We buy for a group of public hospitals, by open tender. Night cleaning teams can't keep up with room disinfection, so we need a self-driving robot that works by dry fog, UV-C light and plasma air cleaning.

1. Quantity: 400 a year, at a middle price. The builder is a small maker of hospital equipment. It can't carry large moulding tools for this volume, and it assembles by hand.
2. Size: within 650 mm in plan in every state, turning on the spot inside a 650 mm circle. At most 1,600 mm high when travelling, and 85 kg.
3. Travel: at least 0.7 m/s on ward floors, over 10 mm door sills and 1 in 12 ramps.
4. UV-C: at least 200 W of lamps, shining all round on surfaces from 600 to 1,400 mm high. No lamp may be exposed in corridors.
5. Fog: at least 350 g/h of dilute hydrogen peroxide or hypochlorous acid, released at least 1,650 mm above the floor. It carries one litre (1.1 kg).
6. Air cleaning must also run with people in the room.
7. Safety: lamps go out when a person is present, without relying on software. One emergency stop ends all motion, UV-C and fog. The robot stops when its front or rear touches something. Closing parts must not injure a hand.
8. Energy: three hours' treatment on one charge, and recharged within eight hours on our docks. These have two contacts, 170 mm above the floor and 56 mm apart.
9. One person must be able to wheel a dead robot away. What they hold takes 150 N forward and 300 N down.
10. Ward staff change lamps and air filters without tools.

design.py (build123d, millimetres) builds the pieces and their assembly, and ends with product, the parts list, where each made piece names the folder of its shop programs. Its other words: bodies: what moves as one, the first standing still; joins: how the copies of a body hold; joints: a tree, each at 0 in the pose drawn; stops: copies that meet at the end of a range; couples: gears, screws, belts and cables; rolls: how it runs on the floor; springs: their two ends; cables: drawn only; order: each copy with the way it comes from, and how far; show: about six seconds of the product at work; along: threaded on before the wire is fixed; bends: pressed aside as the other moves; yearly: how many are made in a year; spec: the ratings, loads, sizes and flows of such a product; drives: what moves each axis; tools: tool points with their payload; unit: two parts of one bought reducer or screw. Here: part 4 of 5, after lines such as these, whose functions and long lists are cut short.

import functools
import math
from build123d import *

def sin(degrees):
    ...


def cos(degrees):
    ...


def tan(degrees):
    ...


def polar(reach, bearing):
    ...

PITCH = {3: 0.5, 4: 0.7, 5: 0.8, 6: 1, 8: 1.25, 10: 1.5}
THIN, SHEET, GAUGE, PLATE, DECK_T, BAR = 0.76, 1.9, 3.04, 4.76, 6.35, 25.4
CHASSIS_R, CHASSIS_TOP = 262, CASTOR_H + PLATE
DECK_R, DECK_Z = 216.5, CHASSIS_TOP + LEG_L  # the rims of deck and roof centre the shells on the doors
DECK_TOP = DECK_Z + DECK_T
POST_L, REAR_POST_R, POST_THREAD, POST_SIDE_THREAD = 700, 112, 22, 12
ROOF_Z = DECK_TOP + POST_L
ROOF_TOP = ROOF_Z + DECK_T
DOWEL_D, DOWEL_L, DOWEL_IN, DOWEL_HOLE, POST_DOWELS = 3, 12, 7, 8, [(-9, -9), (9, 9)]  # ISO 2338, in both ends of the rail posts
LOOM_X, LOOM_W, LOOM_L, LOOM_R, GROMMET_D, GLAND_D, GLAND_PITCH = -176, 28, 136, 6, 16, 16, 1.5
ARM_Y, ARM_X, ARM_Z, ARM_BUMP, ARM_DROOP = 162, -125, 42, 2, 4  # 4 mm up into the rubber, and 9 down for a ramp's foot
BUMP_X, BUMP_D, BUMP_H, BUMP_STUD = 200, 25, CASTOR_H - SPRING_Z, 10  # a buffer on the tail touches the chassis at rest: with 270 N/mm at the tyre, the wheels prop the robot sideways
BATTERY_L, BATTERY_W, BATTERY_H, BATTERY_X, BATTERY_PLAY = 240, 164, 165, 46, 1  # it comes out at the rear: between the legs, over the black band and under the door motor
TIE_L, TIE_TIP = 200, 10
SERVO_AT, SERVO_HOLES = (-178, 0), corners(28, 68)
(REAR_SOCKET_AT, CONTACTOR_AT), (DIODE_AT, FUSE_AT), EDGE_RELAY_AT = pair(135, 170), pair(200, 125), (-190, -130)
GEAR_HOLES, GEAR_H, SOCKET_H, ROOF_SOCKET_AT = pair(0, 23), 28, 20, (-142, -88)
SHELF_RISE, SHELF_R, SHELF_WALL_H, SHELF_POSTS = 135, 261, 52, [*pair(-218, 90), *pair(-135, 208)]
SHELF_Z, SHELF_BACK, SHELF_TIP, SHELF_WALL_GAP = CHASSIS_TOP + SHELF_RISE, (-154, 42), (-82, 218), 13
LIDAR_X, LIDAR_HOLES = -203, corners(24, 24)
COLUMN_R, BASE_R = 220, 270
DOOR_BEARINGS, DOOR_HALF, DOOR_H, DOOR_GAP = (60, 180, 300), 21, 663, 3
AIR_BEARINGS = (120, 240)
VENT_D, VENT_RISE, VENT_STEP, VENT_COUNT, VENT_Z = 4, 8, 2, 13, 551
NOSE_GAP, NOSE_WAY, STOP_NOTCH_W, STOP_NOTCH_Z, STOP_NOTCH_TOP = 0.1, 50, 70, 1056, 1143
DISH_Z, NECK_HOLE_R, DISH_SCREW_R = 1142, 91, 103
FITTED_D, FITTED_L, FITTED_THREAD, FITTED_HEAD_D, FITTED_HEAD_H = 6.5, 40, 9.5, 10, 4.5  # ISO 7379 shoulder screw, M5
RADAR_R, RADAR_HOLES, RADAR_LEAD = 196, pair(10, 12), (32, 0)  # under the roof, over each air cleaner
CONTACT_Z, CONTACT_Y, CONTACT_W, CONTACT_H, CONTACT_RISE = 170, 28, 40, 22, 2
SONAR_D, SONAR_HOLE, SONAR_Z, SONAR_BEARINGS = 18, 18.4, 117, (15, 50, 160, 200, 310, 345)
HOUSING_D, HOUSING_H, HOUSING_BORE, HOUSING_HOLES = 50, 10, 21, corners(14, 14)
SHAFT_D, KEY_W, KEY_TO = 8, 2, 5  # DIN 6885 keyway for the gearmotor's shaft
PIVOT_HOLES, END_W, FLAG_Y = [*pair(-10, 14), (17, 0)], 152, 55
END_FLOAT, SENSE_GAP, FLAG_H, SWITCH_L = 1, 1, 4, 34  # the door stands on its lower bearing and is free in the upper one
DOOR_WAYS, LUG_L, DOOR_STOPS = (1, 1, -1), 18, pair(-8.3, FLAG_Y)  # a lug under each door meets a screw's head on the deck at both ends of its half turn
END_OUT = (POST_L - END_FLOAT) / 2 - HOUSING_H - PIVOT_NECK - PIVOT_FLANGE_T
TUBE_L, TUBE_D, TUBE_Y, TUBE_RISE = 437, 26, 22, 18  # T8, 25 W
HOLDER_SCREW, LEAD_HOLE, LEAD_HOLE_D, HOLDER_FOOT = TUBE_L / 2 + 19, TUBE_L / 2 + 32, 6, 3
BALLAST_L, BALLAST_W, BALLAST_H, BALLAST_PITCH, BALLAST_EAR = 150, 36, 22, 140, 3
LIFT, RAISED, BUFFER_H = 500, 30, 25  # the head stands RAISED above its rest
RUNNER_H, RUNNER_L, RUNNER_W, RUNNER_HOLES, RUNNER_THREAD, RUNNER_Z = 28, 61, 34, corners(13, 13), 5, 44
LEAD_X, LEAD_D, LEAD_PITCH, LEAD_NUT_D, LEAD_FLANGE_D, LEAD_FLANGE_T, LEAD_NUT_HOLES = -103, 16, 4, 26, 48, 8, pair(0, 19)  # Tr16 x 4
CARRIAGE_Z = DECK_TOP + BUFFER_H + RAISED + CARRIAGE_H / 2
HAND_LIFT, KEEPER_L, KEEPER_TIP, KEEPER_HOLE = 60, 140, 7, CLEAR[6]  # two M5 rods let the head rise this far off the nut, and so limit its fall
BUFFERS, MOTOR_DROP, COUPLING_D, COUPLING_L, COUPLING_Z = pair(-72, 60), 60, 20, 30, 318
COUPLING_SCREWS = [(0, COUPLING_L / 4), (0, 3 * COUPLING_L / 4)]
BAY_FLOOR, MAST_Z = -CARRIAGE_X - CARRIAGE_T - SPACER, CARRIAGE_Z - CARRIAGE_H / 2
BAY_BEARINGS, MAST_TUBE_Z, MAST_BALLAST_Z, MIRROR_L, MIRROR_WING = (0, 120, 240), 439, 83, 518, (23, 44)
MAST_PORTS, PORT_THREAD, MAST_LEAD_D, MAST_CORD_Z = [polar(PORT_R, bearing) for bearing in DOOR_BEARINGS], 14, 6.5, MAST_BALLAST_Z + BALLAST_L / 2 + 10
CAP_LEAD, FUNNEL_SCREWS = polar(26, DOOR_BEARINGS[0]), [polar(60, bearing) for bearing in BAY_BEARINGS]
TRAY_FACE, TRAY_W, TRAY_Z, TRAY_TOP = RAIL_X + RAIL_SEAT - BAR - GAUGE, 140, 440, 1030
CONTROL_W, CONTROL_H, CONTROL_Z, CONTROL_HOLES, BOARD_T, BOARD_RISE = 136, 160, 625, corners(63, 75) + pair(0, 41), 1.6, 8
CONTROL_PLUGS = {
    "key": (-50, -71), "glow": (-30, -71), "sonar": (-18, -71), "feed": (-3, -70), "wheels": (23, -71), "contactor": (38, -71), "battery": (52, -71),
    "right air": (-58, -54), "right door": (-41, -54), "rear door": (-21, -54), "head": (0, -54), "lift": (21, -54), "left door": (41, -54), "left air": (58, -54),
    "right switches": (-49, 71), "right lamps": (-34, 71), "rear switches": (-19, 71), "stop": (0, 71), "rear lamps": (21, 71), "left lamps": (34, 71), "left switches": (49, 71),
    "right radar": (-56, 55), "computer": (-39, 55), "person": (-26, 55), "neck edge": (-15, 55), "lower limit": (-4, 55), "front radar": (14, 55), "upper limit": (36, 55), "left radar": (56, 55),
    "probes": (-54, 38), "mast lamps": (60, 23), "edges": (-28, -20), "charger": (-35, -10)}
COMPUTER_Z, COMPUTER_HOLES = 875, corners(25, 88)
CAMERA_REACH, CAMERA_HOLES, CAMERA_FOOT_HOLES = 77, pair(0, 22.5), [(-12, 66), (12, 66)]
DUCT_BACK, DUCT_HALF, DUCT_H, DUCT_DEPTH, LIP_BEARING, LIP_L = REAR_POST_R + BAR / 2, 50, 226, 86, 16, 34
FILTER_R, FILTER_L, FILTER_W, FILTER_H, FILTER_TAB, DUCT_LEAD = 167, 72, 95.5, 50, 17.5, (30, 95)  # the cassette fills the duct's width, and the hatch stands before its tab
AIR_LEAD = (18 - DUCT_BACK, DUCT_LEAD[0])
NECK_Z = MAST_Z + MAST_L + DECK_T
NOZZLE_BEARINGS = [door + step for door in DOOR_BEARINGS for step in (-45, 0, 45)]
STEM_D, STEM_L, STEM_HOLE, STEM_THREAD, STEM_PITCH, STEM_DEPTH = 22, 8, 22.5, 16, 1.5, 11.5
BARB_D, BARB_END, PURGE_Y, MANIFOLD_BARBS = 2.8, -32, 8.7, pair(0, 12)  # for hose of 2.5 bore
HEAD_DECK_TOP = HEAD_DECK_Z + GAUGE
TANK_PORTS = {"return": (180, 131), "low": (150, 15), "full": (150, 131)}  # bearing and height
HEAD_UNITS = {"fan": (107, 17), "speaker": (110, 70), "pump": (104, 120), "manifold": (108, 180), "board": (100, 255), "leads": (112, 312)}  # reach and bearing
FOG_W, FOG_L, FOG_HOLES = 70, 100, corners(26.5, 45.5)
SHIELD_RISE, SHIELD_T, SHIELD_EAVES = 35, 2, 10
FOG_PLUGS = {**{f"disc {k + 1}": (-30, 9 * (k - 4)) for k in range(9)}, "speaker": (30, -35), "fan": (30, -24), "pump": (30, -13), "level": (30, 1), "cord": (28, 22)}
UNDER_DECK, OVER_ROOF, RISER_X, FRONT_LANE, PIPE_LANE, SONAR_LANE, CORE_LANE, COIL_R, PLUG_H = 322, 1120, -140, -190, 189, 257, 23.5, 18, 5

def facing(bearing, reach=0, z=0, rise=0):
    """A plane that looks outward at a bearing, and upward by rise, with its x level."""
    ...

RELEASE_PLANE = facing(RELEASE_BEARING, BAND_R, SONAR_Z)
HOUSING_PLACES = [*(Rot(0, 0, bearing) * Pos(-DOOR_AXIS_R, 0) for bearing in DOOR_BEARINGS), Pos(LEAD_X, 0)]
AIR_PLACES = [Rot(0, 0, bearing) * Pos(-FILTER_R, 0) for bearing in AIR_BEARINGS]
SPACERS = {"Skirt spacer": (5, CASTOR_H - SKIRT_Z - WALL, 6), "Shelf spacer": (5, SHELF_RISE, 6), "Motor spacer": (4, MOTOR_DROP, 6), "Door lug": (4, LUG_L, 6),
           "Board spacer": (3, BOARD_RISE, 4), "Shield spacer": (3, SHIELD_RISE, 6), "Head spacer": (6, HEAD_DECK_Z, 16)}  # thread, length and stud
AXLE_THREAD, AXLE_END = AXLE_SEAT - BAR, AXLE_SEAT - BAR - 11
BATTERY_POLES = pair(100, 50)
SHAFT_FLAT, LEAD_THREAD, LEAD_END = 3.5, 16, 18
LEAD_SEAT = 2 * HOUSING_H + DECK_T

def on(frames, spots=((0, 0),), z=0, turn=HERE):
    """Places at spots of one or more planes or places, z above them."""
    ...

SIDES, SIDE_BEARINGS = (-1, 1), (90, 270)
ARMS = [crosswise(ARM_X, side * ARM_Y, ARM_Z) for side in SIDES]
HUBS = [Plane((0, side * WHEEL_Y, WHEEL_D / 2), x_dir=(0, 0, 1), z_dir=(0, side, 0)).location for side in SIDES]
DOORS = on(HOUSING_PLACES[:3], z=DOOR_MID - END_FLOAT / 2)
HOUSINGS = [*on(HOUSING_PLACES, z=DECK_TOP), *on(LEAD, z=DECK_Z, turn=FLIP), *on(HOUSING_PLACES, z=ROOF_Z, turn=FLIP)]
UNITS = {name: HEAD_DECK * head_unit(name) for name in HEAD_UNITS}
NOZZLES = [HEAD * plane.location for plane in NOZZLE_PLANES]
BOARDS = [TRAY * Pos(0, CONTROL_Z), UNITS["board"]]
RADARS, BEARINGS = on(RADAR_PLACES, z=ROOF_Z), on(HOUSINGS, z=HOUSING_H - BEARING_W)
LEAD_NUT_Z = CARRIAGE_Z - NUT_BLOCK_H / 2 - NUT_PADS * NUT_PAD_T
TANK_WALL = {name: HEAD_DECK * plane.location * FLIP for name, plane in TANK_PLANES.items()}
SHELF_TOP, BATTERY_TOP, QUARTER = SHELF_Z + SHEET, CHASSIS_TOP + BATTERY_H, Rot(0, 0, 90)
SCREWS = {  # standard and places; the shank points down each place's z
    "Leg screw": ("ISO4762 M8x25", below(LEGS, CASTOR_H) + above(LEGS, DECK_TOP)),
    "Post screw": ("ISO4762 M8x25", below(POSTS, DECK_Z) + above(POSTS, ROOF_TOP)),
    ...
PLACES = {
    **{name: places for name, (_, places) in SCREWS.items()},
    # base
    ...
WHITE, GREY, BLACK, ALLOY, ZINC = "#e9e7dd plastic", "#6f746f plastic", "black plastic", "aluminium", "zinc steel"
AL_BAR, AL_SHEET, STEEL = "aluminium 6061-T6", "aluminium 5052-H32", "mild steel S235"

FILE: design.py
MADE = {  # material and finish
    "Front shell": ("ABS V0", WHITE), "Rear shell": ("ABS V0", WHITE), "Nose": ("ABS V0", GREY), "Shoulder": ("ASA", WHITE),
    "Door cover": ("ABS V0", WHITE), "Hatch": ("ABS V0", WHITE), "Seam strip": ("ABS V0", WHITE), "Seam tab": ("ABS V0", WHITE),
    "Skirt": ("ABS V0", WHITE), "Sensor band": ("ABS V0", BLACK), "Window": ("acrylic", BLACK), "Stop well": ("PA12", WHITE), "Wiper": ("rubber EPDM", "grey rubber"),
    "Handle": ("aluminium 6063-T6", "#8b8e88 paint"), "Handle foot": ("ASA", "#8b8e88 plastic"), "Handle block": (AL_BAR, ALLOY), "Handle sleeve": ("stainless steel 17-4 PH", "stainless steel"),
    "Base bracket": (AL_SHEET, ALLOY), "Roof bracket": (AL_SHEET, ALLOY), "Contact block": ("PA12", BLACK), "Charging contact": ("copper", "nickel"),
    "Chassis": (STEEL, "dark grey paint"), "Fork": (AL_BAR, ALLOY), "Swing arm": (AL_BAR, ALLOY), "Pivot pin": ("stainless steel 303", "stainless steel"),
    "Spring": ("spring steel", ZINC), "Spring cap": (AL_BAR, ALLOY), "Rebound pad": ("rubber NR", "black rubber"),
    "Battery stop": (AL_SHEET, ALLOY), "Battery bar": (STEEL, ZINC), "Lidar shelf": (AL_SHEET, "#55585a paint"),
    "Leg": (AL_BAR, ALLOY), "Deck": (AL_SHEET, ALLOY), "Roof": (AL_SHEET, ALLOY), "Rail post": (AL_BAR, ALLOY), "Rear post": (AL_BAR, ALLOY),
    "Shoulder pillar": (AL_BAR, ALLOY), "Bearing housing": (AL_BAR, ALLOY),
    "Door pivot": ("stainless steel 303", "stainless steel"), "Door end": (AL_SHEET, ALLOY), "Door reflector": (AL_SHEET, "polished aluminium"),
    "Carriage": (AL_BAR, ALLOY), "Nut block": (AL_BAR, ALLOY), "Mast spacer": (AL_BAR, ALLOY),
    "Mast": ("aluminium 6063-T6", "#e9e7dd paint"), "Mast reflector": ("aluminium 1050-H14", "polished aluminium"), "Mast cap": (AL_SHEET, ALLOY),
    "Tray": (AL_SHEET, ALLOY), "Camera bracket": (AL_SHEET, ALLOY), "Duct": ("galvanised steel DX51D", ZINC),
    "Control board": ("FR4", "green"), "Fog board": ("FR4", "green"),
    "Funnel": ("ASA", WHITE), "Dome": ("ASA", WHITE), "Head band": ("ASA", "#858982 plastic"), "Cap": ("ASA", WHITE), "Nozzle": ("PP", "#d6d5cb plastic"),
    "Head deck": (AL_SHEET, ALLOY), "Dome pillar": (AL_BAR, ALLOY), "Tank": ("HDPE", "white plastic"), "Tank pad": ("foam", "grey foam"),
    "Seam post": (AL_BAR, ALLOY), "Cover rib": ("ABS V0", WHITE), "Duct pad": ("foam", "grey foam"), "Filter seat": ("ABS V0", BLACK),
    "Cap ring": ("stainless steel 430", "stainless steel"), "Board shield": ("ABS V0", WHITE), "Board hood": (AL_SHEET, ALLOY), "Nose block": ("ABS V0", WHITE),
    "Filter rail": (AL_SHEET, ALLOY), "Intake pipe": ("ABS", BLACK), "Intake flange": ("ABS", BLACK),
    "Nut guide": ("acetal (POM)", "white plastic"), "Bay baffle": ("foam", "grey foam"), "Wiper ring": ("foam", "grey foam"), "Nut pad": ("rubber NR", "black rubber"),
}


def male(size, low, high, pitch=None):
    return [{"male": True, "d": size, "pitch": pitch or PITCH[size], "from": [0, 0, high], "to": [0, 0, low]}]


def female(size, mouth, end, spots=((0, 0),), pitch=None):
    return [{"male": False, "d": size, "pitch": pitch or PITCH[size], "from": [x, y, mouth], "to": [x, y, end]} for x, y in spots]


def unit(name, finish, grams, threads=None, **more):
    return {"bought": name, "finish": finish, "grams": grams, **({"threads": threads} if threads else {}), **more}


HUB_MOTOR = "6.5 inch hub servo motor 24 V 250 W, planetary 3:1, with encoder, power-off brake and its release cable"
RELEASE = "quarter-turn cam lever 22 mm for two release cables, with detent and switch"
CASTOR, LEAD_SET = "swivel castor 75 with M10 stem, 60 kg", "lead screw Tr16x4 with machined ends and acetal flange nut"
DOOR_MOTOR, LIFT_MOTOR = "worm gear motor 24 V 10 W 500:1 with encoder and 4 N m slip clutch", "planetary gear motor 24 V 30 W 10:1 with encoder"
CASSETTE = "pleated PM2.5 and carbon filter cassette with pull tab and foam gasket"
PANEL_THREAD = male(22, -14, 0, 1.5)
BOUGHT = {
    **{name: {"bought": standard} for name, (standard, _) in SCREWS.items()},
    **{name: {"bought": SCREWS[name][0], "finish": "stainless steel", "material": "stainless steel A2"}
       for name in ("Funnel screw", "Head deck screw", "Dome pillar screw", "Dome screw", "Fog fan screw", "Head unit screw", "Board screw")},
    "Handle screw": unit(f"shoulder screw ISO 7379 {FITTED_D} x {FITTED_L}, M5", "blackened steel", 14, male(5, -FITTED_L - FITTED_THREAD, -FITTED_L)),
    "Nose screw": {"bought": SCREWS["Nose screw"][0], "finish": "blackened steel"}, "Contact screw": {"bought": SCREWS["Contact screw"][0], "finish": "brass", "material": "brass"},

    **{name: {"bought": f"hexagon spacer M{size}x{length:g}, male-female", "material": "stainless steel 303", "finish": "stainless steel",
              "threads": male(size, -stud, 0) + female(size, length, max(length - 14, 2))} for name, (size, length, stud) in SPACERS.items()},
    "Castor nut": {"bought": "ISO7040 M10"}, "Spring nut": {"bought": "ISO7040 M8"}, "Axle nut": {"bought": "ISO4035 M16x1.5"}, "Tie nut": {"bought": "ISO7040 M6"},
    "Reflector nut": {"bought": "CLINCH M3"}, "Clinch nut": {"bought": "CLINCH M4"}, "Cord gland": {"bought": "GLAND M16"},
    "Contact nut": {"bought": "ISO4032 M5"}, "Switch nut": {"bought": "ISO4035 M8x1"}, "Tie rod": {"bought": f"ROD M6x{TIE_L}"}, "Pin clip": {"bought": "DIN6799 8", "flexible": True},
    "Outer ring": {"bought": "BEARING 6001"}, "Inner ring": {"bought": "BEARING 6001"}, "Hatch magnet": {"bought": "MAGNET 10x3"}, "Cap magnet": {"bought": "MAGNET 10x3"},
    "Keeper rod": {"bought": f"ROD M5x{KEEPER_L}"}, "Keeper nut": {"bought": "ISO7040 M5"},
    "Dowel": {"bought": f"ISO2338 {DOWEL_D}x{DOWEL_L}"}, "Spring washer": unit("wide washer 8.4 x 24 x 2", ZINC, 6),
    "Bush": unit("flanged bronze bush 10 x 12 x 10", "bronze", 5, material="sintered bronze"),
    "Castor stem": unit(CASTOR, ZINC, 80, male(10, 0, 18)), "Castor fork": unit(CASTOR, ZINC, 120), "Castor wheel": unit(CASTOR, "dark grey plastic", 95),
    "Hub stator": unit(HUB_MOTOR, "steel", 1600, male(16, AXLE_END, AXLE_THREAD, 1.5)), "Hub rotor": unit(HUB_MOTOR, ALLOY, 1000), "Tyre": unit(HUB_MOTOR, "black rubber", 450),
    "Battery": unit("LiFePO4 battery pack 25.6 V 50 Ah with protection board, thermistor and RS-485 gauge", BLACK, 12000),
    "Servo drive": unit("two-channel servo drive 24 V 2 x 15 A with brake outputs, and forward and reverse enable inputs", "black paint", 420),
    "Contactor": unit("DC contactor 50 A, coil 24 V", BLACK, 190), "Main fuse": unit("fuse block: MIDI fuse 40 A, and a 5 A tap", BLACK, 50),
    "Charge diode": unit("charge module 24 V: two inputs, each with its blocking diode and 15 A fuse, and a sense output", BLACK, 70),
    "Edge relay": unit("safety relay 24 V for two 8k2 edges, with separate contacts for each", "#d9b21c plastic", 90), "Loom socket": unit("keyed 16-pole connector 15 A, plug and screw-down socket", BLACK, 35),
    "Release body": unit(RELEASE, "nickel", 90, PANEL_THREAD), "Release lever": unit(RELEASE, BLACK, 15),
    "Person radar": unit("FMCW presence radar for vehicles 5 V, 140 degrees, own motion taken out by RS-485 odometry, contact closed while the room is empty", BLACK, 25),
    "Neck edge": unit("safety edge ring 8 x 7.5 with 8k2 end resistor", "#d6d5cb rubber", 35, material="rubber EPDM"),
    "Lidar": unit("2D lidar 24 V 4 W, 270 degrees", BLACK, 160, female(3, 0, 8, LIDAR_HOLES)), "Sonar": unit("ultrasonic ranger 5 V, 18 mm", BLACK, 8),
    "Bumper": unit("safety edge 25 x 14 with 8k2 end resistor, cut to length", "black rubber", 140, material="rubber EPDM"),
    "Glow strip": unit("blue LED strip lamp 24 V 8 W in a PVC sleeve", "#1c35ff plastic", 60, material="PVC"),
    "Door motor": unit(DOOR_MOTOR, ZINC, 360), "Door motor shaft": unit(DOOR_MOTOR, "steel", 13),
    "Lift motor": unit(LIFT_MOTOR, "black paint", 850, female(4, 0, -9, HOUSING_HOLES)), "Lift motor shaft": unit(LIFT_MOTOR, "steel", 15),
    "Lead screw": unit(LEAD_SET, "stainless steel", 900, male(12, -LEAD_SEAT - LEAD_THREAD, 1 - LEAD_SEAT, 1)), "Lead nut": unit(LEAD_SET, "white plastic", 30, female(5, 0, -LEAD_FLANGE_T, LEAD_NUT_HOLES)),
    "Coupling": unit("flexible slit coupling 20 x 30, bores 8 and 8", ALLOY, 20,
                     [{"male": False, "d": 4, "pitch": PITCH[4], "from": [-COUPLING_D / 2, 0, z], "to": [-SHAFT_D / 2, 0, z]} for _, z in COUPLING_SCREWS]),
    "Lock nut": unit("self-locking bearing nut M12x1", "blackened steel", 18, female(12, 0, 14, pitch=1)),
    "Rail": unit("profile rail HGR15 x 660, rust-proof coated", "blackened steel", 950),
    "Runner": unit("linear guide block HGH15CA, rust-proof coated, with end seals", "blackened steel", 180, female(4, RUNNER_H, RUNNER_H - RUNNER_THREAD, RUNNER_HOLES)),
    "Grommet": unit("cable bush for a 16 mm hole", "black rubber", 1, material="rubber EPDM"), "Lead grommet": unit("cable bush for a 6 mm hole", "white plastic", 0.1, material="silicone"),
    "Tight grommet": unit("sealing grommet for a 4 mm line in a 16 mm hole", "black rubber", 2, material="rubber EPDM"),
    "Cord grommet": unit("sealing grommet for a 6 mm line in a 16 mm hole", "black rubber", 2, material="rubber EPDM"),
    "Roof plug": unit("blanking plug for a 25 mm hole", "black rubber", 2, material="rubber EPDM"),
    "Duct seal": unit("self-adhesive EPDM foam strip 6 x 3.2, cut to length", "grey foam", 1, material="foam"),
    "Head seal": unit("self-adhesive EPDM foam strip 4 x 4, cut to length", "grey foam", 3, material="foam"),
    "Intake filter": unit("open-cell foam filter disc 72 x 5", "black foam", 1, material="foam"),
    "Edge guard": unit("edge guard for 6 mm plate, cut to length", "black rubber", 5, material="rubber EPDM"),
    "Pivot liner": unit("silicone cable sleeve with collar, for an 8 mm hole", "white plastic", 1, material="silicone"),
    "Deck seal": unit("self-adhesive EPDM foam strip 5 x 5, cut to length", "grey foam", 3, material="foam"),
    "Intake seal": unit("self-adhesive EPDM foam strip 5 x 5, one turn round the intake", "grey foam", 1, material="foam"),
    "Buffer": unit("rubber buffer 16 x 25 with M5 stud", "black rubber", 9, male(5, -6, 0), material="rubber NR"),
    "Bump buffer": unit("rubber buffer 25 x 35, 70 Shore A, with M6 stud", "black rubber", 30, male(6, -BUMP_STUD, 0), material="rubber NR"),
    "Switch": unit("inductive proximity switch M8x1, 24 V NPN, range 2 mm", "nickel", 15, male(8, 0, 30, 1)),
    "UV tube": unit("UV-C lamp T8 25 W G13, 253.7 nm, low ozone", "#bfe6ff plastic", 70, material="glass"), "Lampholder": unit("G13 lampholder, ceramic", "white plastic", 18),
    "Door ballast": unit("electronic ballast 24 V DC 2 x 25 W", ALLOY, 130), "Mast ballast": unit("electronic ballast 24 V DC 3 x 25 W", ALLOY, 160),
    "Computer": unit("fanless industrial computer 24 V 25 W with Wi-Fi", "dark grey paint", 1200), "Depth camera": unit("depth camera, USB 5 V 2 W", BLACK, 75, female(3, 0, 4, CAMERA_HOLES)),
    "Plasma cell": unit("bipolar plasma module 24 V 5 W", BLACK, 150), "Air fan": unit("high-pressure fan 80 x 38, 24 V 10 W", BLACK, 160),
    "Filter": unit(CASSETTE, "white plastic", 70), "Filter gasket": unit(CASSETTE, "grey foam", 1, material="foam"),
    "Air probe": unit("air probe 5 V: peroxide, or dust with humidity and temperature", BLACK, 12), "Person detector": unit("PIR sensor 5 V, 22 mm panel mount, output low while the room is empty", "#b9d2c6 plastic", 15, PANEL_THREAD),
    "Stop button": unit("emergency stop switch 22 mm, 40 mm head, 2 NC", "#b3201a plastic", 45, PANEL_THREAD), "Main switch": unit("key switch 22 mm, 24 V 5 A", "nickel", 40, PANEL_THREAD),
    "Charging socket": unit("charging socket 22 mm, 2 poles 10 A and an inhibit pin", "nickel", 30, PANEL_THREAD), "Dock camera": unit("USB camera 5 V, 22 mm panel mount", BLACK, 25, PANEL_THREAD),
    "Panel nut": unit("panel nut M22x1.5", BLACK, 2, female(22, 0, -5, pitch=1.5)),
    "Atomiser": unit("flow-through piezo mesh atomiser cartridge 108 kHz 2 W, 330 ohm and 3 nF, 45 g/h", "dark grey plastic", 12, male(STEM_THREAD, -STEM_L - 1, 1.5, STEM_PITCH), material="PP"),
    "Fog fan": unit("radial blower fan 97 x 33, 24 V 22 W, 900 Pa, coated", BLACK, 180), "Speaker": unit("speaker 8 ohm 2 W", BLACK, 35), "Pump": unit("peristaltic pump 24 V 3 W, 30 ml/min", "#3a6fb0 plastic", 110),
    "Manifold": unit("PP manifold, feed and return, with an FKM back-pressure valve of 500 Pa", "white plastic", 18, material="PP"), "Tank outlet": unit("push-in hose barb, FKM seal", "white plastic", 2, material="rubber FKM"),
    "Level sensor": unit("optical level sensor 5 V, moulded into a push-in FKM plug", BLACK, 4, material="rubber FKM"),
    "Filler plug": unit("lipped silicone plug 30 with PTFE vent", "#3a6fb0 rubber", 10, material="silicone"),
}


# ---------------------------------------------------------------- bodies, joins and the order of assembly
def each(*names):
    return [f"{name}-{k + 1}" for name in names for k in range(len(PLACES[name]))]


def share(k, count, *names, first=None):
    """The k-th of count equal shares of each piece's copies, or of its first so many."""
    groups = [each(name)[:first] for name in names]
    return [copy for group in groups for copy in group[k * len(group) // count:(k + 1) * len(group) // count]]


def place_of(copy):
    name, number = copy.rsplit("-", 1)
    return PLACES[name][int(number) - 1]


def rounded(vector):
    return [round(v, 5) + 0 for v in vector]


def put(copies, way=(0, 0, 1), travel=60):
    return [{"put": copies, "from": rounded(way), "travel": travel}]


def axial(copies, travel=60, sign=1):
    """Steps that bring copies in along their own z, those of one direction together."""
    ways = {}
    for copy in copies:
        ways.setdefault(tuple(rounded(Plane(place_of(copy)).z_dir * sign)), []).append(copy)
    return [step for way, same in ways.items() for step in put(same, way, travel)]


def group(name, first, *steps, way=(0, 0, 1), travel=60):
    """What is built aside on its first copy, and then goes in as one."""
    return [{"group": name, "steps": [{"put": [first]}, *sum(steps, [])]}, *put([f"@{name}"], way, travel)]


def outward(bearing):
    return (*polar(1, bearing), 0)


def bearing_in_housing(k):
    way = Plane(HOUSINGS[k - 1]).z_dir
    return group(f"bearing {k}", f"Bearing housing-{k}", put([f"Outer ring-{k}", f"Inner ring-{k}"], way, 20), way=way, travel=30)


def tube_in_holders(k):
    turn = {"at": rounded(PLACES["UV tube"][k].position), "axis": [0, 0, 1], "angle": 90}
    return [{**axial([f"Lampholder-{2 * k + 1}"], 40)[0], "put": [f"UV tube-{k + 1}"], "turn": turn}]


def wheel_module(k, side):
    def mine(*names):
        return share(k, 2, *names)
    return [*put(mine("Spring cap"), DOWN), *put(mine("Spring"), DOWN, 80),
            *group(f"wheel module {k + 1}", *mine("Swing arm"), axial(mine("Bush", "Bump buffer"), 20), put(mine("Hub stator", "Hub rotor", "Tyre"), (0, side, 0)),
                   axial(mine("Axle nut", "Axle screw"), 25), way=DOWN, travel=160),
            *axial(mine("Pivot pin"), sign=-1), *put(mine("Pin clip"), DOWN, 20), *put(mine("Rebound pad"), DOWN, 20), *put(mine("Spring washer"), DOWN, 20),
            *axial(mine("Spring bolt"), 100), *axial(mine("Spring nut"), 30)]


def door(k):
    def mine(*names, first=None):
        return share(k, 3, *names, first=first)
    ends = [step for end in (2 * k + 1, 2 * k + 2) for step in group(
        f"door end {end}", f"Door end-{end}", axial([f"Door pivot-{end}"], 20), axial([f"Pivot screw-{end}"], 15), way=(0, 0, (-1) ** end), travel=20)]
    return group(f"door {k + 1}", *mine("Door reflector"), axial(mine("Reflector nut"), 10), ends, axial(mine("Ear screw", "Pivot liner", "Door lug") + mine("Flag screw", first=3), 40),
                 axial(mine("Door ballast"), 30), axial(mine("Door ballast screw"), 20),
                 axial(mine("Lampholder", "Lead grommet", first=12), 40), axial(mine("Door lamp screw"), 20), tube_in_holders(2 * k), tube_in_holders(2 * k + 1), travel=780)


def clinched(sheet):
    return axial([clinch for clinch, its in CLINCHED.items() if its == sheet], 10)


def with_nuts(sheet, **way_in):
    return group(f"{sheet} with its nuts", sheet, clinched(sheet), **way_in)


def air_cleaner(k):
    def mine(*names):
        return share(k, 2, *names)
    way = outward(AIR_BEARINGS[k])
    return [*group(f"duct {k + 1}", *mine("Duct"), clinched(*mine("Duct")), put(mine("Filter rail"), way, 100), axial(mine("Filter rail screw"), 12), travel=POST_L + 20),
            *axial(mine("Duct screw"), 100), *put([*mine("Plasma cell"), f"Tight grommet-{k + 1}"], way, 100), *axial(mine("Plasma screw"), 100),
            *axial(mine("Duct seal"), 20), *put(mine("Duct pad"), way, 110)]


DOWN, FRONT, REAR = (0, 0, -1), (-1, 0, 0), (1, 0, 0)
CLINCHED = dict(zip(each("Clinch nut"), ["Base bracket-1", "Roof bracket-1", "Base bracket-2", "Roof bracket-2", *sorted(each("Duct") * 2), *each("Tray") * 8, *each("Camera bracket") * 2, *each("Head deck") * 2]))
DOWELLED = dict(zip(each("Dowel"), sorted(each("Rail post") * 2) * 2))
ORDER = [
    {"put": ["Chassis-1"]}, *put(each("Leg") + each("Grommet")[:3]), *axial(each("Leg screw")[:4], 30),
    *(step for k in range(4) for step in put(share(k, 4, "Castor stem", "Castor fork", "Castor wheel"), DOWN, 30)), *axial(each("Castor nut")),
    *put(each("Fork"), DOWN), *axial(each("Skirt spacer", "Shelf spacer", "Fork screw")),
    *wheel_module(0, -1), *wheel_module(1, 1),
    *put(each("Servo drive", "Contactor", "Main fuse", "Charge diode", "Edge relay", "Battery stop", "Intake seal") + ["Loom socket-1"]),
    *with_nuts("Base bracket-1"), *with_nuts("Base bracket-2"), *axial(each("Gear screw", "Angle screw")),
    *put(each("Battery"), travel=320), *put(each("Tie rod")), *put(each("Battery bar")), *axial(each("Tie nut"), 80),
    *group("lidar", "Lidar shelf-1", put(each("Lidar")), axial(each("Lidar screw"), 20), axial(each("Air probe"), 30, -1), travel=160), *axial(each("Shelf screw")),
    *group("deck", "Deck-1",
           [{"put": each("Edge guard"), "in_place": "wound"}],  # the strip is pushed onto the edge, once round the slot
           *(bearing_in_housing(k) for k in range(1, 6)), axial(each("Housing screw")[:12] + each("Door stop screw"), 30),
           *(put(share(k, 3, "Door motor", "Door motor shaft"), DOWN, 40) for k in range(3)), axial(each("Door motor screw"), 55), put(each("Air fan"), DOWN, 20),
           *(group(f"intake {k}", f"Intake flange-{k}", put([f"Intake pipe-{k}"], DOWN, 20), way=DOWN, travel=20) for k in (1, 2)), *(axial([copy], 55) for copy in each("Air fan screw")),
           [{"group": "lift screw", "steps": [{"put": each("Lead screw", "Lead nut")}, *put(each("Nut guide"), DOWN, 140), *axial(each("Keeper rod"), 30), *axial(each("Keeper nut")[:2], 20),
                                              *(step for pad in each("Nut pad") for step in put([pad], travel=POST_L))]}], put(["@lift screw"], travel=70),
           axial(each("Lock nut"), 50), put(each("Coupling"), DOWN, 30), axial(["Coupling screw-2"], 20),
           [{"group": "lift motor", "steps": [{"put": each("Lift motor", "Lift motor shaft")}, *put(each("Motor spacer"))]}], put(["@lift motor"], DOWN, 80),
           axial(["Coupling screw-1"], 20), axial(each("Lift motor screw"), 45), put(each("Buffer")[:2] + each("Filter seat"), travel=30),
           *(group(f"rail {k + 1}", f"Rail post-{k + 1}", axial([f"Rail-{k + 1}"], 30), axial(share(k, 2, "Rail screw"), 30),
                   axial([dowel for dowel, post in DOWELLED.items() if post == f"Rail post-{k + 1}"], 15)) for k in range(2)),
           put(each("Rear post", "Seam post") + ["Grommet-4", "Grommet-5", "Cord gland-1"]), axial(each("Post screw")[:4] + each("Seam post screw")[:2], 30), travel=220),
    *axial(each("Leg screw")[4:], 30),
    *group("mast", "Carriage-1",
           put(each("Nut block", "Runner"), FRONT, 30), axial(each("Nut block screw", "Runner screw") + ["Flag screw-4"], 30), put(each("Mast spacer"), REAR), put(each("Mast"), REAR), axial(each("Mast screw")),
           *(put([f"Mast reflector-{k + 1}"], outward(bearing)) for k, bearing in enumerate(BAY_BEARINGS)),
           axial(each("Lampholder")[12:] + each("Lead grommet")[12:] + each("Mast ballast") + ["Grommet-8"]),
           axial(each("Mast lamp screw", "Mast ballast screw")), *(put([f"Bay baffle-{k + 1}"], outward(bearing)) for k, bearing in enumerate(BAY_BEARINGS)),
           *(tube_in_holders(k) for k in range(6, 9)), travel=680),
    *axial(each("Keeper nut")[2:], 20), *air_cleaner(0), *air_cleaner(1),
    *group("tray", "Tray-1", clinched("Tray-1"),
           axial(each("Board hood") + each("Board spacer")[:6] + each("Switch")[6:]), axial(each("Control board") + each("Switch nut")[6:]),
           group("camera", "Camera bracket-1", clinched("Camera bracket-1"), axial(each("Depth camera")), axial(each("Camera screw"), 20), way=FRONT),
           axial(each("Tray bracket screw") + each("Board screw")[:6]), put(["Person radar-3"]), axial(each("Radar screw")),
           put(each("Computer"), (0, 1, 0), 140), axial(each("Computer screw"), 40), way=FRONT, travel=100),
    *axial(each("Tray screw")), *door(0), *door(1), *door(2), *axial(each("Set screw")),
    *group("roof", "Roof-1",
           *(bearing_in_housing(k) for k in range(6, 10)), axial(each("Housing screw")[12:] + each("Buffer")[2:], 30), put(each("Person radar")[:2], DOWN),
           put(each("Shoulder pillar", "Handle block", "Roof plug") + each("Switch")[:6] + each("Loom socket")[1:] + each("Grommet")[5:7]), with_nuts("Roof bracket-1"), with_nuts("Roof bracket-2"),
           axial(each("Shoulder pillar screw", "Roof bracket screw", "Block screw", "Roof unit screw") + each("Switch nut")[:6]), travel=100),
    *axial(each("Post screw")[4:] + each("Seam post screw")[2:], 30),
    *group("skirt", "Skirt-1", put(each("Sensor band")), put(["Bumper-1"], FRONT), put(["Bumper-2"], REAR), put(each("Glow strip"), DOWN), way=DOWN, travel=160),
    *axial(each("Skirt screw"), 20), *axial(each("Sonar"), 30), *axial(each("Release body", "Release lever")),
    {"put": ["Panel nut-4"], "path": [rounded(RELEASE_PLANE.z_dir * -45), [0, 0, 60], rounded(RELEASE_PLANE.z_dir * 120)]},
    *group("rear shell", "Rear shell-1",
           put(each("Seam strip", "Seam tab"), FRONT), axial(each("Contact block", "Main switch", "Charging socket", "Dock camera")),
           *(group(f"contact {k}", f"Charging contact-{k}", put([f"Contact screw-{k}"], REAR, 30), way=REAR, travel=30) for k in (1, 2)),
           axial(each("Contact nut")[:2], 20), axial(each("Contact nut")[2:], 20), axial(each("Panel nut")[:3], 45, -1), way=REAR, travel=320),
    *(step for side, foot in zip(SIDES, each("Handle foot")) for step in put([foot], (0, side, 0), 30)), *axial(each("Handle sleeve"), 40),
    *put(each("Handle"), REAR, 220), *axial(each("Handle screw")),
    *group("front shell", "Front shell-1", put(each("Nose block"), FRONT, 20), way=FRONT, travel=320),
    *axial(each("Seam screw"), 20),
    *(step for k, bearing in enumerate(DOOR_BEARINGS) for step in group(f"cover {k + 1}", f"Door cover-{k + 1}", put(share(k, 3, "Cover rib"), outward(bearing + 180), 20), way=outward(bearing))),
    *axial(each("Cover screw"), 20),  # each door is turned open for these
    *(step for k, bearing in enumerate(AIR_BEARINGS) for step in [
        *put(share(k, 2, "Filter", "Filter gasket"), outward(bearing), 120),
        *group(f"hatch {k + 1}", f"Hatch-{k + 1}", axial(share(k, 2, "Hatch magnet"), 20, -1), way=outward(bearing))]),
    *group("shoulder", "Shoulder-1", *(put([layer], DOWN, 20) for layer in each("Wiper ring", "Wiper")),
           put(each("Neck edge"), travel=20), axial(each("Stop well")), axial(each("Stop button")), axial(["Panel nut-6"], 45, -1), travel=140),
    *axial(each("Shoulder screw"), 20),
    *group("nose", "Nose-1", axial(each("Window", "Person detector")), axial(["Panel nut-5"], 30, -1), way=(-cos(NOSE_WAY), 0, -sin(NOSE_WAY)), travel=120), *axial(each("Nose screw"), 20),
    *group("mast cap", "Mast cap-1", put(["Cord gland-2", "Tight grommet-3"], travel=20)), *put(each("Head spacer"), travel=30), *put(each("Funnel"), travel=130), *axial(each("Funnel screw"), 20),
    *group("head deck", "Head deck-1", clinched("Head deck-1"), put(each("Deck seal", "Intake filter"), DOWN, 10),
           put(each("Dome pillar", "Fog fan", "Speaker", "Pump", "Manifold") + each("Board spacer")[6:] + ["Cord grommet-1", "Tight grommet-4"]),
           put(each("Fog board")), put(each("Shield spacer")), put(each("Board shield")),
           axial(each("Dome pillar screw", "Fog fan screw", "Head unit screw") + each("Board screw")[6:], 40), travel=100),
    *axial(each("Head deck screw"), 30),
    *group("tank", "Tank-1", axial(each("Tank outlet", "Level sensor"), 20, -1), travel=180), *put(each("Tank pad", "Head seal"), travel=40),
    *group("dome", "Dome-1", put(each("Head band"), DOWN, 40), axial(each("Nozzle"), 20), axial(each("Atomiser"), 20, -1), travel=130),
    *put(each("Cap ring"), travel=30), *axial(each("Dome screw"), 20), *put(each("Filler plug"), travel=20),
    *group("cap", "Cap-1", put(each("Cap magnet"), DOWN, 10), travel=30),
]


def joined(how, names, to):
    """Joins each copy of a piece to its share of another's copies."""
    copies, others = each(names), each(to)
    return [[copy, others[k * len(others) // len(copies)], how] for k, copy in enumerate(copies)]


JOINS = [
    *(join for name, to in (("Nose block", "Front shell"), ("Window", "Nose"), ("Air probe", "Lidar shelf"), ("Stop well", "Shoulder"),
                            ("Intake pipe", "Intake flange"), ("Intake seal", "Chassis"), ("Bay baffle", "Mast reflector"), ("Seam strip", "Rear shell"),
                            ("Seam tab", "Rear shell"), ("Cover rib", "Door cover"), ("Hatch magnet", "Hatch"), ("Cap magnet", "Cap"), ("Sensor band", "Skirt"), ("Bumper", "Skirt"),
                            ("Glow strip", "Skirt"), ("Sonar", "Sensor band"), ("Head band", "Dome"), ("Deck seal", "Head deck"), ("Intake filter", "Head deck"),
                            ("Head seal", "Funnel"), ("Neck edge", "Shoulder"), ("Duct seal", "Duct"), ("Duct pad", "Duct"), ("Filter seat", "Deck")) for join in joined("glue", name, to)),
    *(join for name, to in (("Bush", "Swing arm"), ("Outer ring", "Bearing housing"), ("Tank outlet", "Tank"), ("Filler plug", "Tank"), ("Edge guard", "Deck"),
                            ("Reflector nut", "Door reflector"), ("Level sensor", "Tank"), ("Roof plug", "Roof"), ("Cord grommet", "Head deck")) for join in joined("press", name, to)),
    *([f"Inner ring-{k + 1}", shaft_in, "glue"] for k, shaft_in in enumerate(each("Door pivot")[::2] + each("Lead screw"))),  # retaining compound on the rings that carry weight; the others slide on their journals
    *([clinch, sheet, "press"] for clinch, sheet in CLINCHED.items()), *([f"Pivot liner-{k}", f"Door pivot-{2 * k}", "press"] for k in (1, 2, 3)),
    *([dowel, post, "press"] for dowel, post in DOWELLED.items()),
    *([grommet, plate, "press"] for grommet, plate in zip(each("Grommet", "Tight grommet"), [*each("Chassis") * 3, *each("Deck") * 2, *each("Roof") * 2, *each("Mast", "Duct", "Mast cap", "Head deck")])),
    *([grommet, reflector, "press"] for grommet, reflector in zip(each("Lead grommet"), sorted(each("Door reflector") * 4 + each("Mast reflector") * 2))),
    *joined("snap", "UV tube", "Lampholder"),  # a quarter turn locks a tube's pins behind the sprung contacts of both its holders
    ["Wiper ring-1", "Shoulder-1", "glue"], ["Wiper ring-2", "Wiper ring-1", "glue"], ["Wiper-1", "Wiper ring-2", "glue"],
    *joined("magnet", "Hatch magnet", "Duct"), *joined("magnet", "Cap magnet", "Cap ring"), *joined("solder", "Contact screw", "Charging contact"),
]

SIDE_NAMES, DOOR_NAMES = ("left", "right"), ("left door", "rear door", "right door")
BODIES = {
    "frame": ["Chassis-1"],
    **{f"{name} arm": share(k, 2, "Swing arm", "Bush", "Bump buffer", "Hub stator", "Axle nut", "Axle screw") for k, name in enumerate(SIDE_NAMES)},
    **{f"{name} wheel": share(k, 2, "Hub rotor", "Tyre") for k, name in enumerate(SIDE_NAMES)},
    **{f"castor {k + 1}": [f"Castor fork-{k + 1}"] for k in range(4)}, **{f"castor wheel {k + 1}": [f"Castor wheel-{k + 1}"] for k in range(4)},
    **{name: [*share(k, 3, "Door cover", "Door reflector", "Door end", "Door pivot", "Door ballast", "Door ballast screw", "Door lamp screw", "Ear screw", "Pivot screw", "Door motor shaft", "Set screw"),
              *share(k, 3, "Pivot liner", "Reflector nut", "Cover rib", "Cover screw", "Door lug"), f"Flag screw-{k + 1}", *share(k, 3, "Lampholder", "Lead grommet", first=12), *share(k, 3, "UV tube", first=6),
              f"Inner ring-{k + 1}", f"Inner ring-{k + 6}"] for k, name in enumerate(DOOR_NAMES)},
    "brake release": each("Release lever"),
    "lift screw": [*each("Lead screw", "Lock nut", "Coupling", "Coupling screw", "Lift motor shaft"), "Inner ring-4", "Inner ring-5", "Inner ring-9"],
    "lift nut": each("Lead nut", "Nut guide", "Nut pad", "Keeper rod", "Keeper nut"),
    "head": [*each("Carriage", "Runner", "Runner screw", "Nut block", "Nut block screw", "Bay baffle", "Mast spacer", "Mast", "Mast screw", "Mast reflector", "Mast ballast",
                   "Mast ballast screw", "Mast lamp screw", "Mast cap", "Funnel", "Funnel screw", "Head spacer", "Head deck", "Head deck screw", "Deck seal",
                   "Dome pillar", "Dome pillar screw", "Dome screw", "Dome", "Head band", "Nozzle", "Atomiser",
                   "Cap", "Cap magnet", "Tank", "Tank pad", "Tank outlet", "Filler plug", "Fog fan", "Fog fan screw", "Speaker", "Pump", "Manifold", "Head unit screw", "Fog board",
                   "Shield spacer", "Board shield", "Level sensor", "Intake filter", "Head seal", "Cap ring", "Cord grommet"),
             *each("Lampholder")[12:], *each("Lead grommet")[12:], *each("UV tube")[6:], *each("Board spacer")[6:], *each("Board screw")[6:],
             "Grommet-8", *each("Tight grommet")[2:], *each("Clinch nut")[-2:], "Cord gland-2", "Flag screw-4"],
}


def hinge(name, on_body, at, axis, **more):
    return {"name": name, "type": "hinge", "on": on_body, "moves": name, "at": rounded(at), "axis": axis, **more}


JOINTS = [
    *(hinge(f"{name} arm", "frame", arm.position, [0, 1, 0], range=[-ARM_BUMP, ARM_DROOP]) for name, arm in zip(SIDE_NAMES, ARMS)),
    *(hinge(f"{name} wheel", f"{name} arm", hub.position, [0, 1, 0]) for name, hub in zip(SIDE_NAMES, HUBS)),
    *(hinge(f"castor {k + 1}", "frame", place.position, [0, 0, 1]) for k, place in enumerate(PLACES["Castor fork"])),
    *(hinge(f"castor wheel {k + 1}", f"castor {k + 1}", place.position, [0, 1, 0]) for k, place in enumerate(PLACES["Castor wheel"])),
    *(hinge(name, "frame", place.position, [0, 0, way], range=[0, 180]) for name, place, way in zip(DOOR_NAMES, DOORS, DOOR_WAYS)),  # a side door's front edge swings out
    {"name": "lift", "type": "slide", "on": "frame", "moves": "lift nut", "at": [LEAD_X, 0, LEAD_NUT_Z], "axis": [0, 0, 1], "range": [-RAISED, LIFT - RAISED]},
    {"name": "hand lift", "type": "slide", "on": "lift nut", "moves": "head", "at": [LEAD_X, 0, CARRIAGE_Z], "axis": [0, 0, 1], "range": [0, HAND_LIFT], "holds_by": "hand"},  # it sinks back on the nut
    hinge("lift screw", "frame", (LEAD_X, 0, DECK_TOP), [0, 0, 1]),
    hinge("brake release", "frame", RELEASE_PLANE.origin, rounded(RELEASE_PLANE.z_dir), range=[0, 90], holds_by=each("Release lever", "Release body")),
]


# ---------------------------------------------------------------- cables and hoses
# Supply: the LiFePO4 pack gives 25.6 V through a 40 A fuse, and reports charge, current and temperature over RS-485 ("battery").
#   The dock's contacts and the socket charge it with 8 A, each through a diode and a 15 A fuse of its own, so that neither makes the other live.
#   By "charger" the controller senses the dock, and a plug in the socket grounds its inhibit pin, which takes the enable off the wheel drive.
#   On the dock the controller switches computer and glow strip off, each by a MOSFET, until the battery is full.
#   Standing rail, 24 V 3 A: the fuse block's 5 A tap > "contactor" cable > 3 A fuse > key switch > computer, lidar, glow strip, edge relay and the 5 V 3 A converter (controller, encoders, sensors).
#   Power rail, 24 V 35 A: fuse > contactor > servo drive (2 x 15 A) and, by the "feed" cable and a 20 A fuse, the control board (15 A).
#   Each lead that leaves the board on that rail has its own slow fuse in a holder: door lamps 4 A (2.4 A at 24 V), mast lamps 7 A (3.7 A), head 3 A (2.1 A), air cleaners 1.5 A (0.6 A);
#   the motor bridges limit their own current. The board's fuses lie behind the nose, the fuse block and the battery behind the rear shell; both covers come off from outside, with no power.
#   The stop button's first contact lies in the contactor's coil circuit, and cuts wheels, lift, doors, lamps, fog and plasma; the controller reads its second.
# Bumpers: the edge relay watches each bumper's 8k2 end resistor. On a touch, a short or a broken lead, the front bumper's contact opens the servo drive's forward enable, the rear one's its reverse enable.
#   The drive stops at peak torque and can then only move away; the controller reads both ("edges") and backs off 100 mm, or drops the contactor if the wheels push on.
#   Lidar and sonars slow the robot to 0.15 m/s within 0.5 m of anything in its way; from there it stops in 7 mm, half of the bumper's depth.
#   Backward they slow it to 0.05 m/s, from which it stops in 2.3 mm at most, as the brake lever stands only 5 mm inside the rear bumper's face.
# Wheels: motor, encoder and brake go by one cable each to the servo drive, which has the brake outputs and takes RS-485 from "wheels".
#   The lever in the black band pulls both brakes off by Bowden cables, with no power, so that the robot can be wheeled; its switch lies beside the inhibit pin.
# Lift and doors: a DRV8871 each on the control board; motor and encoder share a cable; two inductive switches each mark the ends, at a steel screw head.
#   The doors and the falling lift are limited to 0.43 A (50 N at a door's edge), the rising lift to 200 N (near 0.9 A, set with a force gauge). The head rests on the nut, so an arm under it bears 110 N for the first 60 mm, and lifts it off.
#   If something holds the head up beyond the keeper rods' play, the falling lift stalls at its limit, with up to about 206 N on what is caught, and the controller turns it back.
#   A finger in a lamp bay presses the neck edge, whose comparator blocks the way down (as does a broken lead); then, or if the nut is home and the head is not, the controller lifts the head again.
# Lamps: all nine hang on one relay, whose coil is fed through the contacts of three radars in series, 120 degrees apart; each sees 140 degrees, and the breathing of a person who lies still.
#   They hear the wheels' speeds on the bus and drop the echoes of what stands still in the room, so the lamps stay lit under way; without that word they take every echo that moves for a person.
#   A person, a dead radar or a broken lead drops the relay, whatever the controller does. The PIR in the nose goes to the controller, which heeds it while the robot stands.
#   Behind the relay a MOSFET switches each door's ballast (through the hollow upper pivot) and the mast's.
# Air cleaners: MOSFETs for fans (10 W) and plasma cells. Sonars, radars, air probes, battery and fog board share the RS-485 bus, which the control board biases.
# Head: a coiled cord (4 x 0.5 and 2 x 0.14 mm2) in the mast carries the bus, 24 V 2.1 A for the fog board, and the mast lamps' pair, which branches off at its glands.
#   The fog board drives nine mesh discs (26 V rms, 2 W each), pump, blower and speaker; the low level sensor stops discs and pump, and the upper one sounds when the tank is full.
# Lidar, depth camera and dock camera go to the computer, and the computer by a serial line to the control board.
# Plugs: on each board, leads with the same JST plug have the same pin-out. PH (2 A): neck edge 2 pins, PIR 3, sonars, probes and battery gauge 4, wheels 5, radars 6; on the fog board discs 2, speaker 3.
#   XH (3 A): glow strip 2, lift switches 3, door switches, edge relay and computer 4, contactor 5, motors 6; on the fog board pump and blower 2, level 4. XA (3 A, latched): key 2, charger 3, air cleaners 4, stop 5.
# Covers: rear shell, nose and shoulder each have a loom that ends in one keyed plug; these looms and the dome's lines have slack to hold the cover off and reach in.
# Liquid: the pump drives 30 ml/min through the nine atomisers in a row, of which they take 7; valve and hoses keep 700 to 1200 Pa under the meshes, against the blower's 450 Pa over them.
# The clear lines are silicone hoses 4 x 2.5; they and the grey Bowden cables are listed with the cables
def cable(d, *way, finish="black rubber"):
    """A cable along corners, which it rounds at 3.5 diameters; a body's name among them holds for those that follow."""
    body, stops = "frame", []
    for item in way:
        if isinstance(item, str):
            body = item
        else:
            stops.append((body, Vector(*item)))
    runs = [b - a for (_, a), (_, b) in zip(stops, stops[1:])]
    through = [(*stops[0], runs[0])]
    for (body, corner), back, ahead in zip(stops[1:], runs, runs[1:]):
        reach = max(3.5 * d * tan(back.get_angle(ahead) / 2), min(d, back.length / 4, ahead.length / 4))
        through += [(body, corner - back.normalized() * reach, back), (body, corner + ahead.normalized() * reach, ahead)]
    through.append((*stops[-1], runs[-1]))
    return {"d": d, "finish": finish, "through": [[body, [round(v, 2) for v in spot], rounded(run.normalized())] for body, spot, run in through]}


def at(place, *points):
    """Points of a plane or place."""
    return [tuple(on(place, [(x, y)], z)[0].position) for x, y, z in points]


def circling(reach, z, start, end, step=30):
    count = math.ceil(abs(end - start) / step)
    return [(*polar(reach, start + (end - start) * k / count), z) for k in range(count + 1)]


def plug_in(name, x):
    """The last corner, at x, and the plug on the control board."""
    [(top, y, z)] = at(BOARDS[0], (*CONTROL_PLUGS[name], BOARD_RISE + BOARD_T + PLUG_H))
    return [(x, y, z), (top, y, z)]


def by_deck(name, z=UNDER_DECK):
    """From under the deck, through its slot, to a plug."""
    last = plug_in(name, LOOM_X + (4 if CONTROL_PLUGS[name][1] < -60 else -7))
    return [(*last[0][:2], z), *last]


def by_riser(name, z):
    """From under the lidar's shelf, up behind its wall."""
    y = -0.7 * CONTROL_PLUGS[name][0]
    return [(RISER_X, y, z), (RISER_X, y, SHELF_Z + SHELF_WALL_H + 16), *by_deck(name, DECK_Z - 25)]


def past_lift(name, side, z=UNDER_DECK):
    return [(LEAD_X + 25, side * 45, z), (LEAD_X - 25, side * 45, z), *by_deck(name, z)]


def past_intake(side, z):
    """Forward between an intake pipe and the shell."""
    return [(115, side * PIPE_LANE, z), (45, side * PIPE_LANE, z)]


def along_base(side, z):
    """Along one side of the base, clear of the battery's way out."""
    return [*past_intake(side, z), (-30, side * 125, z), (RISER_X, side * 125, z)]


def past_battery(name, side, z):
    return [*along_base(side, z), *by_deck(name, z)]


def slack(reach, back, z, start, far, end):
    """A service loop: round the column to the bearing far, and back at another reach."""
    return circling(reach, z, start, far) + circling(back, z, far, end)


def by_roof(name, start, reach, z, lane):
    """From a bearing on the roof, round to its notch and down before the computer."""
    last = plug_in(name, FRONT_LANE)
    side = math.copysign(1, last[0][1])
    return [*circling(reach, z, nearer(start, side * -35), side * -35), (FRONT_LANE, side * lane, z), (FRONT_LANE, side * lane, last[0][2] + 50), (*last[0][:2], last[0][2] + 25), *last]


def to_computer(y):
    return [(LOOM_X, y, DECK_Z - 25), (LOOM_X, y, COMPUTER_Z - 140), (TRAY_FACE - 18, y * 0.6, COMPUTER_Z - 115), (TRAY_FACE - 18, y * 0.6, COMPUTER_Z - 80)]


def from_fog_board(name, z):
    x, y = FOG_PLUGS[name]
    return ["head", *at(BOARDS[1], (x, y, BOARD_RISE + BOARD_T + PLUG_H), (x, y, z - HEAD_DECK_TOP))]


def past_shield(name, z):
    """From a plug of the fog board, out under the shield's edge and up to z."""
    x, y = FOG_PLUGS[name]
    side = (-FOG_W / 2 - SHIELD_EAVES - 10, y) if x < 0 else (x + 3, math.copysign(FOG_L / 2 + SHIELD_EAVES + 10, y))
    return [*from_fog_board(name, HEAD_DECK_TOP + SHIELD_RISE), *at(BOARDS[1], (*side, SHIELD_RISE), (*side, z - HEAD_DECK_TOP))]


def nearer(bearing, to):
    return (bearing - to + 180) % 360 - 180 + to

def door_cables(k):
    name, door_at, bearing = DOOR_NAMES[k], DOORS[k], DOOR_BEARINGS[k]
    word = name.split()[0]
    motor = at(HOUSING_PLACES[k], (102, 3, DECK_Z - 17), (125, 3, DECK_Z - 17), (125, 3, UNDER_DECK - 8))
    feed = [name, *at(door_at, (-8, 0, BALLAST_L / 2 - 11), (-8, 0, 150), (0, 0, 200)), "frame", *at(HOUSING_PLACES[k], (0, 0, OVER_ROOF + 6))]
    switches = [cable(3, *at(door_at, (0, y, END_OUT + FLAG_H + SENSE_GAP + SWITCH_L)), *at(HOUSING_PLACES[k], (0, y, OVER_ROOF)), *by_roof(f"{word} switches", bearing + turn, 140 - 4 * k + y / 30, OVER_ROOF, lane))
                for y, turn, lane in ((-FLAG_Y, 10, 66 - 22 * (k == 1)), (FLAG_Y, -10, 62 - 22 * (k == 1)))]
    lamps = [cable(3, name, *at(door_at, (-8, y / 2, end * (BALLAST_L / 2 - 11)), (-8, y / 2, end * 90), (-8, y, end * 130),
                                (-8, y, end * LEAD_HOLE), (20, y, end * LEAD_HOLE), (20, y, end * (TUBE_L / 2 + 10))), finish=PTFE)
             for y in (-TUBE_Y, TUBE_Y) for end in (-1, 1)]
    return [cable(5, *motor, *past_lift(name, (-1, 1, 1)[k], UNDER_DECK - 8)), cable(4, *feed, *by_roof(f"{word} lamps", bearing, 152 + 6 * (k == 1), OVER_ROOF + 6, 56 - 6 * (k == 1))), *switches, *lamps]


def air_cables(k):
    """To an air cleaner's plasma cell and fan, and to the radar above it."""
    side, (y, z), frame = SIDES[k], DUCT_LEAD, Rot(0, 0, AIR_BEARINGS[k])
    plasma = at(frame, (-DUCT_BACK - 14, y, VENT_Z - 30), (-DUCT_BACK - 14, y, DECK_TOP + z), (AIR_LEAD[0], y, DECK_TOP + z), (AIR_LEAD[0], y, UNDER_DECK - 3))
    blower = at(AIR_PLACES[k], (40, 20, DECK_Z - 14), (58, 20, DECK_Z - 14), (58, 20, UNDER_DECK + 3))
    radar = at(RADARS[k], (0, 0, -24), (*RADAR_LEAD, -24), (*RADAR_LEAD, OVER_ROOF + 12 - ROOF_Z))
    return [*(cable(d, *way, *past_lift(f"{SIDE_NAMES[k]} air", side, way[-1][2])) for d, way in ((4, plasma), (3, blower))),
            cable(3, *radar, *by_roof(f"{SIDE_NAMES[k]} radar", AIR_BEARINGS[k] + 8 * side, 146, OVER_ROOF + 12, 36))]


def mast_cables():
    """From the ballast into the mast's core, and out again at each lampholder."""
    def bay(k, *points):
        return at(facing(BAY_BEARINGS[k], 0, MAST_Z), *((x, z, r) for x, r, z in points))
    top, hole, outside = MAST_BALLAST_Z + BALLAST_L / 2 - 11, MAST_CORD_Z, BAY_FLOOR + 15
    leads = []
    for k, x in ((0, -4), (1, 0), (2, 4)):
        for end in (-1, 1):
            z = MAST_TUBE_Z + end * LEAD_HOLE
            start = bay(1, (x, outside + end, top), (x, outside + end, hole + 2 * end))
            inside = [*bay(1, (x, CORE_LANE, hole + 2 * end)), *([] if k == 1 else [(*polar(CORE_LANE + 18, 60 * (k + 1)), MAST_Z + hole + 10)]), *bay(k, (0, CORE_LANE, z))]
            leads.append(cable(2, "head", *start, *inside, *bay(k, (0, outside, z), (0, outside, MAST_TUBE_Z + end * (TUBE_L / 2 + 10))), finish=PTFE))
    down = [(0, 0, NECK_Z + 24), (0, 0, NECK_Z + 58), (*CAP_LEAD, NECK_Z + 58), (*CAP_LEAD, MAST_Z + hole + 60), *bay(1, (-6, CORE_LANE + 1, hole + 20))]
    return [*leads, cable(3.5, "head", *down, *bay(1, (0, CORE_LANE - 2, hole), (0, outside - 4, hole), (0, outside - 4, top))),
            cable(4, (0, 0, DECK_Z), (0, 0, UNDER_DECK + 12), *past_lift("mast lamps", -1, UNDER_DECK + 12))]


def head_cord():
    """Gripped by a gland at each end, it hangs in the mast's core; its coil stretches from 150 to 650 with the lift."""
    turns, low, pitch = 24, DECK_TOP + 70, 7.5
    coil = [["frame" if k < turns else "head", rounded((*polar(COIL_R, 90 * k), low + pitch * k / 4)), rounded(Vector(*polar(2 * math.pi * COIL_R, 90 * k + 90), pitch).normalized())] for k in range(4 * turns + 1)]
    lower = cable(6, *past_lift("head", -1, UNDER_DECK + 6)[::-1], (0, 0, UNDER_DECK + 6), (0, 0, DECK_TOP + 30))
    upper = cable(6, "head", (0, 0, low + turns * pitch + 40), (0, 0, NECK_Z + 75), *at(UNITS["leads"], (0, 0, -24), (0, 0, SHIELD_RISE + 2)), *from_fog_board("cord", HEAD_DECK_TOP + SHIELD_RISE + 2)[:0:-1])
    return {**lower, "through": lower["through"] + coil + upper["through"]}


def disc_lead(k):
    """A mesh disc's two-core lead; it first runs the other way, so that the dome lifts 130 before it is taut."""
    bearing, nozzle = NOZZLE_BEARINGS[k], NOZZLES[k]
    start, z = HEAD_UNITS["board"][1], NECK_Z + HEAD_DECK_TOP + 56 + k
    order = sorted(NOZZLE_BEARINGS, key=lambda other: nearer(other, start)).index(bearing)
    end = nearer(bearing, start)
    way = math.copysign(1, end - start)
    return cable(2.5, *past_shield(f"disc {order + 1}", z - NECK_Z), *slack(164, 142, z, start - 22 * way, start - 42 * way, end - 8 * way), *at(nozzle, (-30 * way, 0, -19), (-11 * way, 0, -19)))


def ring_hoses():
    """From the manifold through all atomisers and back; the first and the last hose have a service loop."""
    row = NOZZLES[5:] + NOZZLES[:5]
    inlets, outlets = ([at(nozzle, (0, y, BARB_END - 18), (0, y, BARB_END)) for nozzle in row] for y in (0, PURGE_Y))
    ways = [outlet[::-1] + inlet for outlet, inlet in zip(outlets, inlets[1:])]
    for barb, way, rise, bearing, end in zip(MANIFOLD_BARBS, (-1, 1), (70, 65), NOZZLE_BEARINGS[4:], (outlets[-1], inlets[0])):
        loop = slack(96, 130, NECK_Z + HEAD_DECK_TOP + rise, 180 - 25 * way, 180 - 50 * way, bearing - 15 * way)
        ways.append(at(UNITS["manifold"], (*barb, 24), (*barb, rise)) + loop + end)
    return [cable(4, "head", *way, finish=HOSE) for way in ways]


def over_head_deck(plug, name, spot, *bearings):
    z = HEAD_DECK_TOP + 78
    return cable(2.5, *past_shield(plug, z), *((*polar(80, bearing), NECK_Z + z) for bearing in bearings), *at(UNITS[name], (*spot[:2], z - HEAD_DECK_TOP), spot))


def level_cable(name):
    z = HEAD_DECK_TOP + 58
    return cable(2, *past_shield("level", z), *circling(84, NECK_Z + z, 198, TANK_PORTS[name][0], 25), *at(TANK_WALL[name], (0, 0, -30), (0, 0, -14)))


def rear_loom(k, d, *way, finish="black rubber"):
    """The k-th lead of the rear shell, by a loop behind the battery, away from the wheels, to its plug."""
    (x, y), z = REAR_SOCKET_AT, 232 + 4.5 * k
    y += 5 * k - 12.5
    return cable(d, *way, (*way[-1][:2], z), (212, -115, z), (x, y, 196), (x, y, CHASSIS_TOP + SOCKET_H), finish=finish)


def from_rear_socket(k, z):
    x, y = REAR_SOCKET_AT[0] + 9, REAR_SOCKET_AT[1] + 5 * k - 12.5
    return [(x, y, CHASSIS_TOP + 7), (x + 18, y, CHASSIS_TOP + 7), (x + 18, y, z)]


def roof_loom(name, k, *way):
    """The k-th lead of the shoulder to its plug on the roof, and from the socket on to the control board."""
    x, y = ROOF_SOCKET_AT
    last = plug_in(name, FRONT_LANE - 6)
    y, lane = y + 8 * (k - 1), -27 - 4 * k
    return [cable(2.5, *way, (x, y, way[-1][2]), (x, y, ROOF_TOP + SOCKET_H)),
            cable(3, (x - 9, y, ROOF_TOP + 7), (FRONT_LANE + 12, y, ROOF_TOP + 7), (FRONT_LANE + 12, y, ROOF_Z - 30), (last[0][0], lane, ROOF_Z - 90), *past_camera(name, lane))]


def past_camera(name, lane):
    """Down beside the camera's bracket, to a plug."""
    last = plug_in(name, FRONT_LANE - 6)
    return [(last[0][0], lane, last[0][2] + 45), (*last[0][:2], last[0][2] + 20), *last]


def sonar_link(start, end):
    half = math.degrees(SONAR_D / 2 / SONAR_LANE)
    return cable(3, *circling(SONAR_LANE, SONAR_Z, start + half, end - half, 15))


def before_tray(name, *way):
    return cable(3, *way, *plug_in(name, way[-1][0]))


RED, PTFE, HOSE, BOWDEN = "red rubber", "white plastic", "clear", "grey plastic"
MINUS, PLUS = ((BATTERY_X + x, y, BATTERY_TOP + 6) for x, y in BATTERY_POLES)
(FUSE_IN, FUSE_TAP, FUSE_OUT), (DOCK_IN, SOCKET_IN, DIODE_OUT), (REAR_EDGE_IN, EDGE_OUT, FRONT_EDGE_IN) = (
    [(x, y + step, CHASSIS_TOP + GEAR_H) for step in (-12, 0, 12)] for x, y in (FUSE_AT, DIODE_AT, EDGE_RELAY_AT))
COIL = (CONTACTOR_AT[0], CONTACTOR_AT[1] - 12, CHASSIS_TOP + 54)
STUD_OUT, STUD_IN = ((CONTACTOR_AT[0] + x, CONTACTOR_AT[1], CHASSIS_TOP + 64) for x in (-9, 9))
TERMINAL_X, TERMINAL_Z, CONTACT_END = SERVO_AT[0] + 29, CHASSIS_TOP + 38, BASE_R + CONTACT_RISE + PLATE - 25
LOOP_Z = DISH_Z - 9  # of the looms under the shoulder
CABLES = [
    # battery and wheels
    cable(5, (PLUS[0] + 9, *PLUS[1:]), (FUSE_IN[0], *PLUS[1:]), (FUSE_IN[0], 90, 235), (*FUSE_IN[:2], 175), FUSE_IN, finish=RED),
    cable(5, FUSE_OUT, (*FUSE_OUT[:2], 195), (*STUD_IN[:2], 195), STUD_IN, finish=RED),
    cable(3, FUSE_TAP, (*FUSE_TAP[:2], 178), (COIL[0] + 4, COIL[1], 178), (COIL[0] + 4, *COIL[1:]), finish=RED),
    cable(5, STUD_OUT, (*STUD_OUT[:2], 215), (110, PIPE_LANE + 8, 215), past_intake(1, 215)[1], (-20, 112, 215), (TERMINAL_X, 112, 215), (TERMINAL_X, 36, 190), (TERMINAL_X, 36, TERMINAL_Z), finish=RED),
    cable(5, (MINUS[0], MINUS[1] - 9, MINUS[2]), (MINUS[0], -145, MINUS[2]), (MINUS[0], -145, 215), *past_intake(-1, 215), (-20, -112, 215),
          (TERMINAL_X, -112, 215), (TERMINAL_X, -36, 190), (TERMINAL_X, -36, TERMINAL_Z)),
    cable(3, (100, 0, BATTERY_TOP), (100, 0, UNDER_DECK - 20), (148, -80, UNDER_DECK - 20), (148, -135, UNDER_DECK - 20), *past_battery("battery", -1, UNDER_DECK - 20)),
    *(cable(6, f"{name} arm", *at(hub, (2, 0, AXLE_END + 12), (2, 0, AXLE_END - 24)), "frame", (0, side * 114, 150), (-70, side * 108, 178),
            (TERMINAL_X, side * 108, 178), (TERMINAL_X, side * 49, 178), (TERMINAL_X, side * 49, TERMINAL_Z))
      for name, hub, side in zip(SIDE_NAMES, HUBS, SIDES)),
    *(cable(4, *at(RELEASE_PLANE, (4 * side, 0, -40), (4 * side, 0, -58)), (205, side * 85, 140), (168, side * 135, 183), (160, side * 186, 183), *past_intake(side, 183), (12, side * 112, 150),
            f"{name} arm", *at(hub, (-3, 0, AXLE_END - 28), (-3, 0, AXLE_END + 12)), finish=BOWDEN) for name, hub, side in zip(SIDE_NAMES, HUBS, SIDES)),
    cable(7, (TERMINAL_X, -3, TERMINAL_Z), (TERMINAL_X, -3, 170), *by_riser("feed", 205)),
    cable(4, (TERMINAL_X, -18, TERMINAL_Z), (TERMINAL_X, -18, 170), *by_riser("wheels", 205)),
    cable(5, COIL, (*COIL[:2], UNDER_DECK - 14), *past_battery("contactor", 1, UNDER_DECK - 14)),
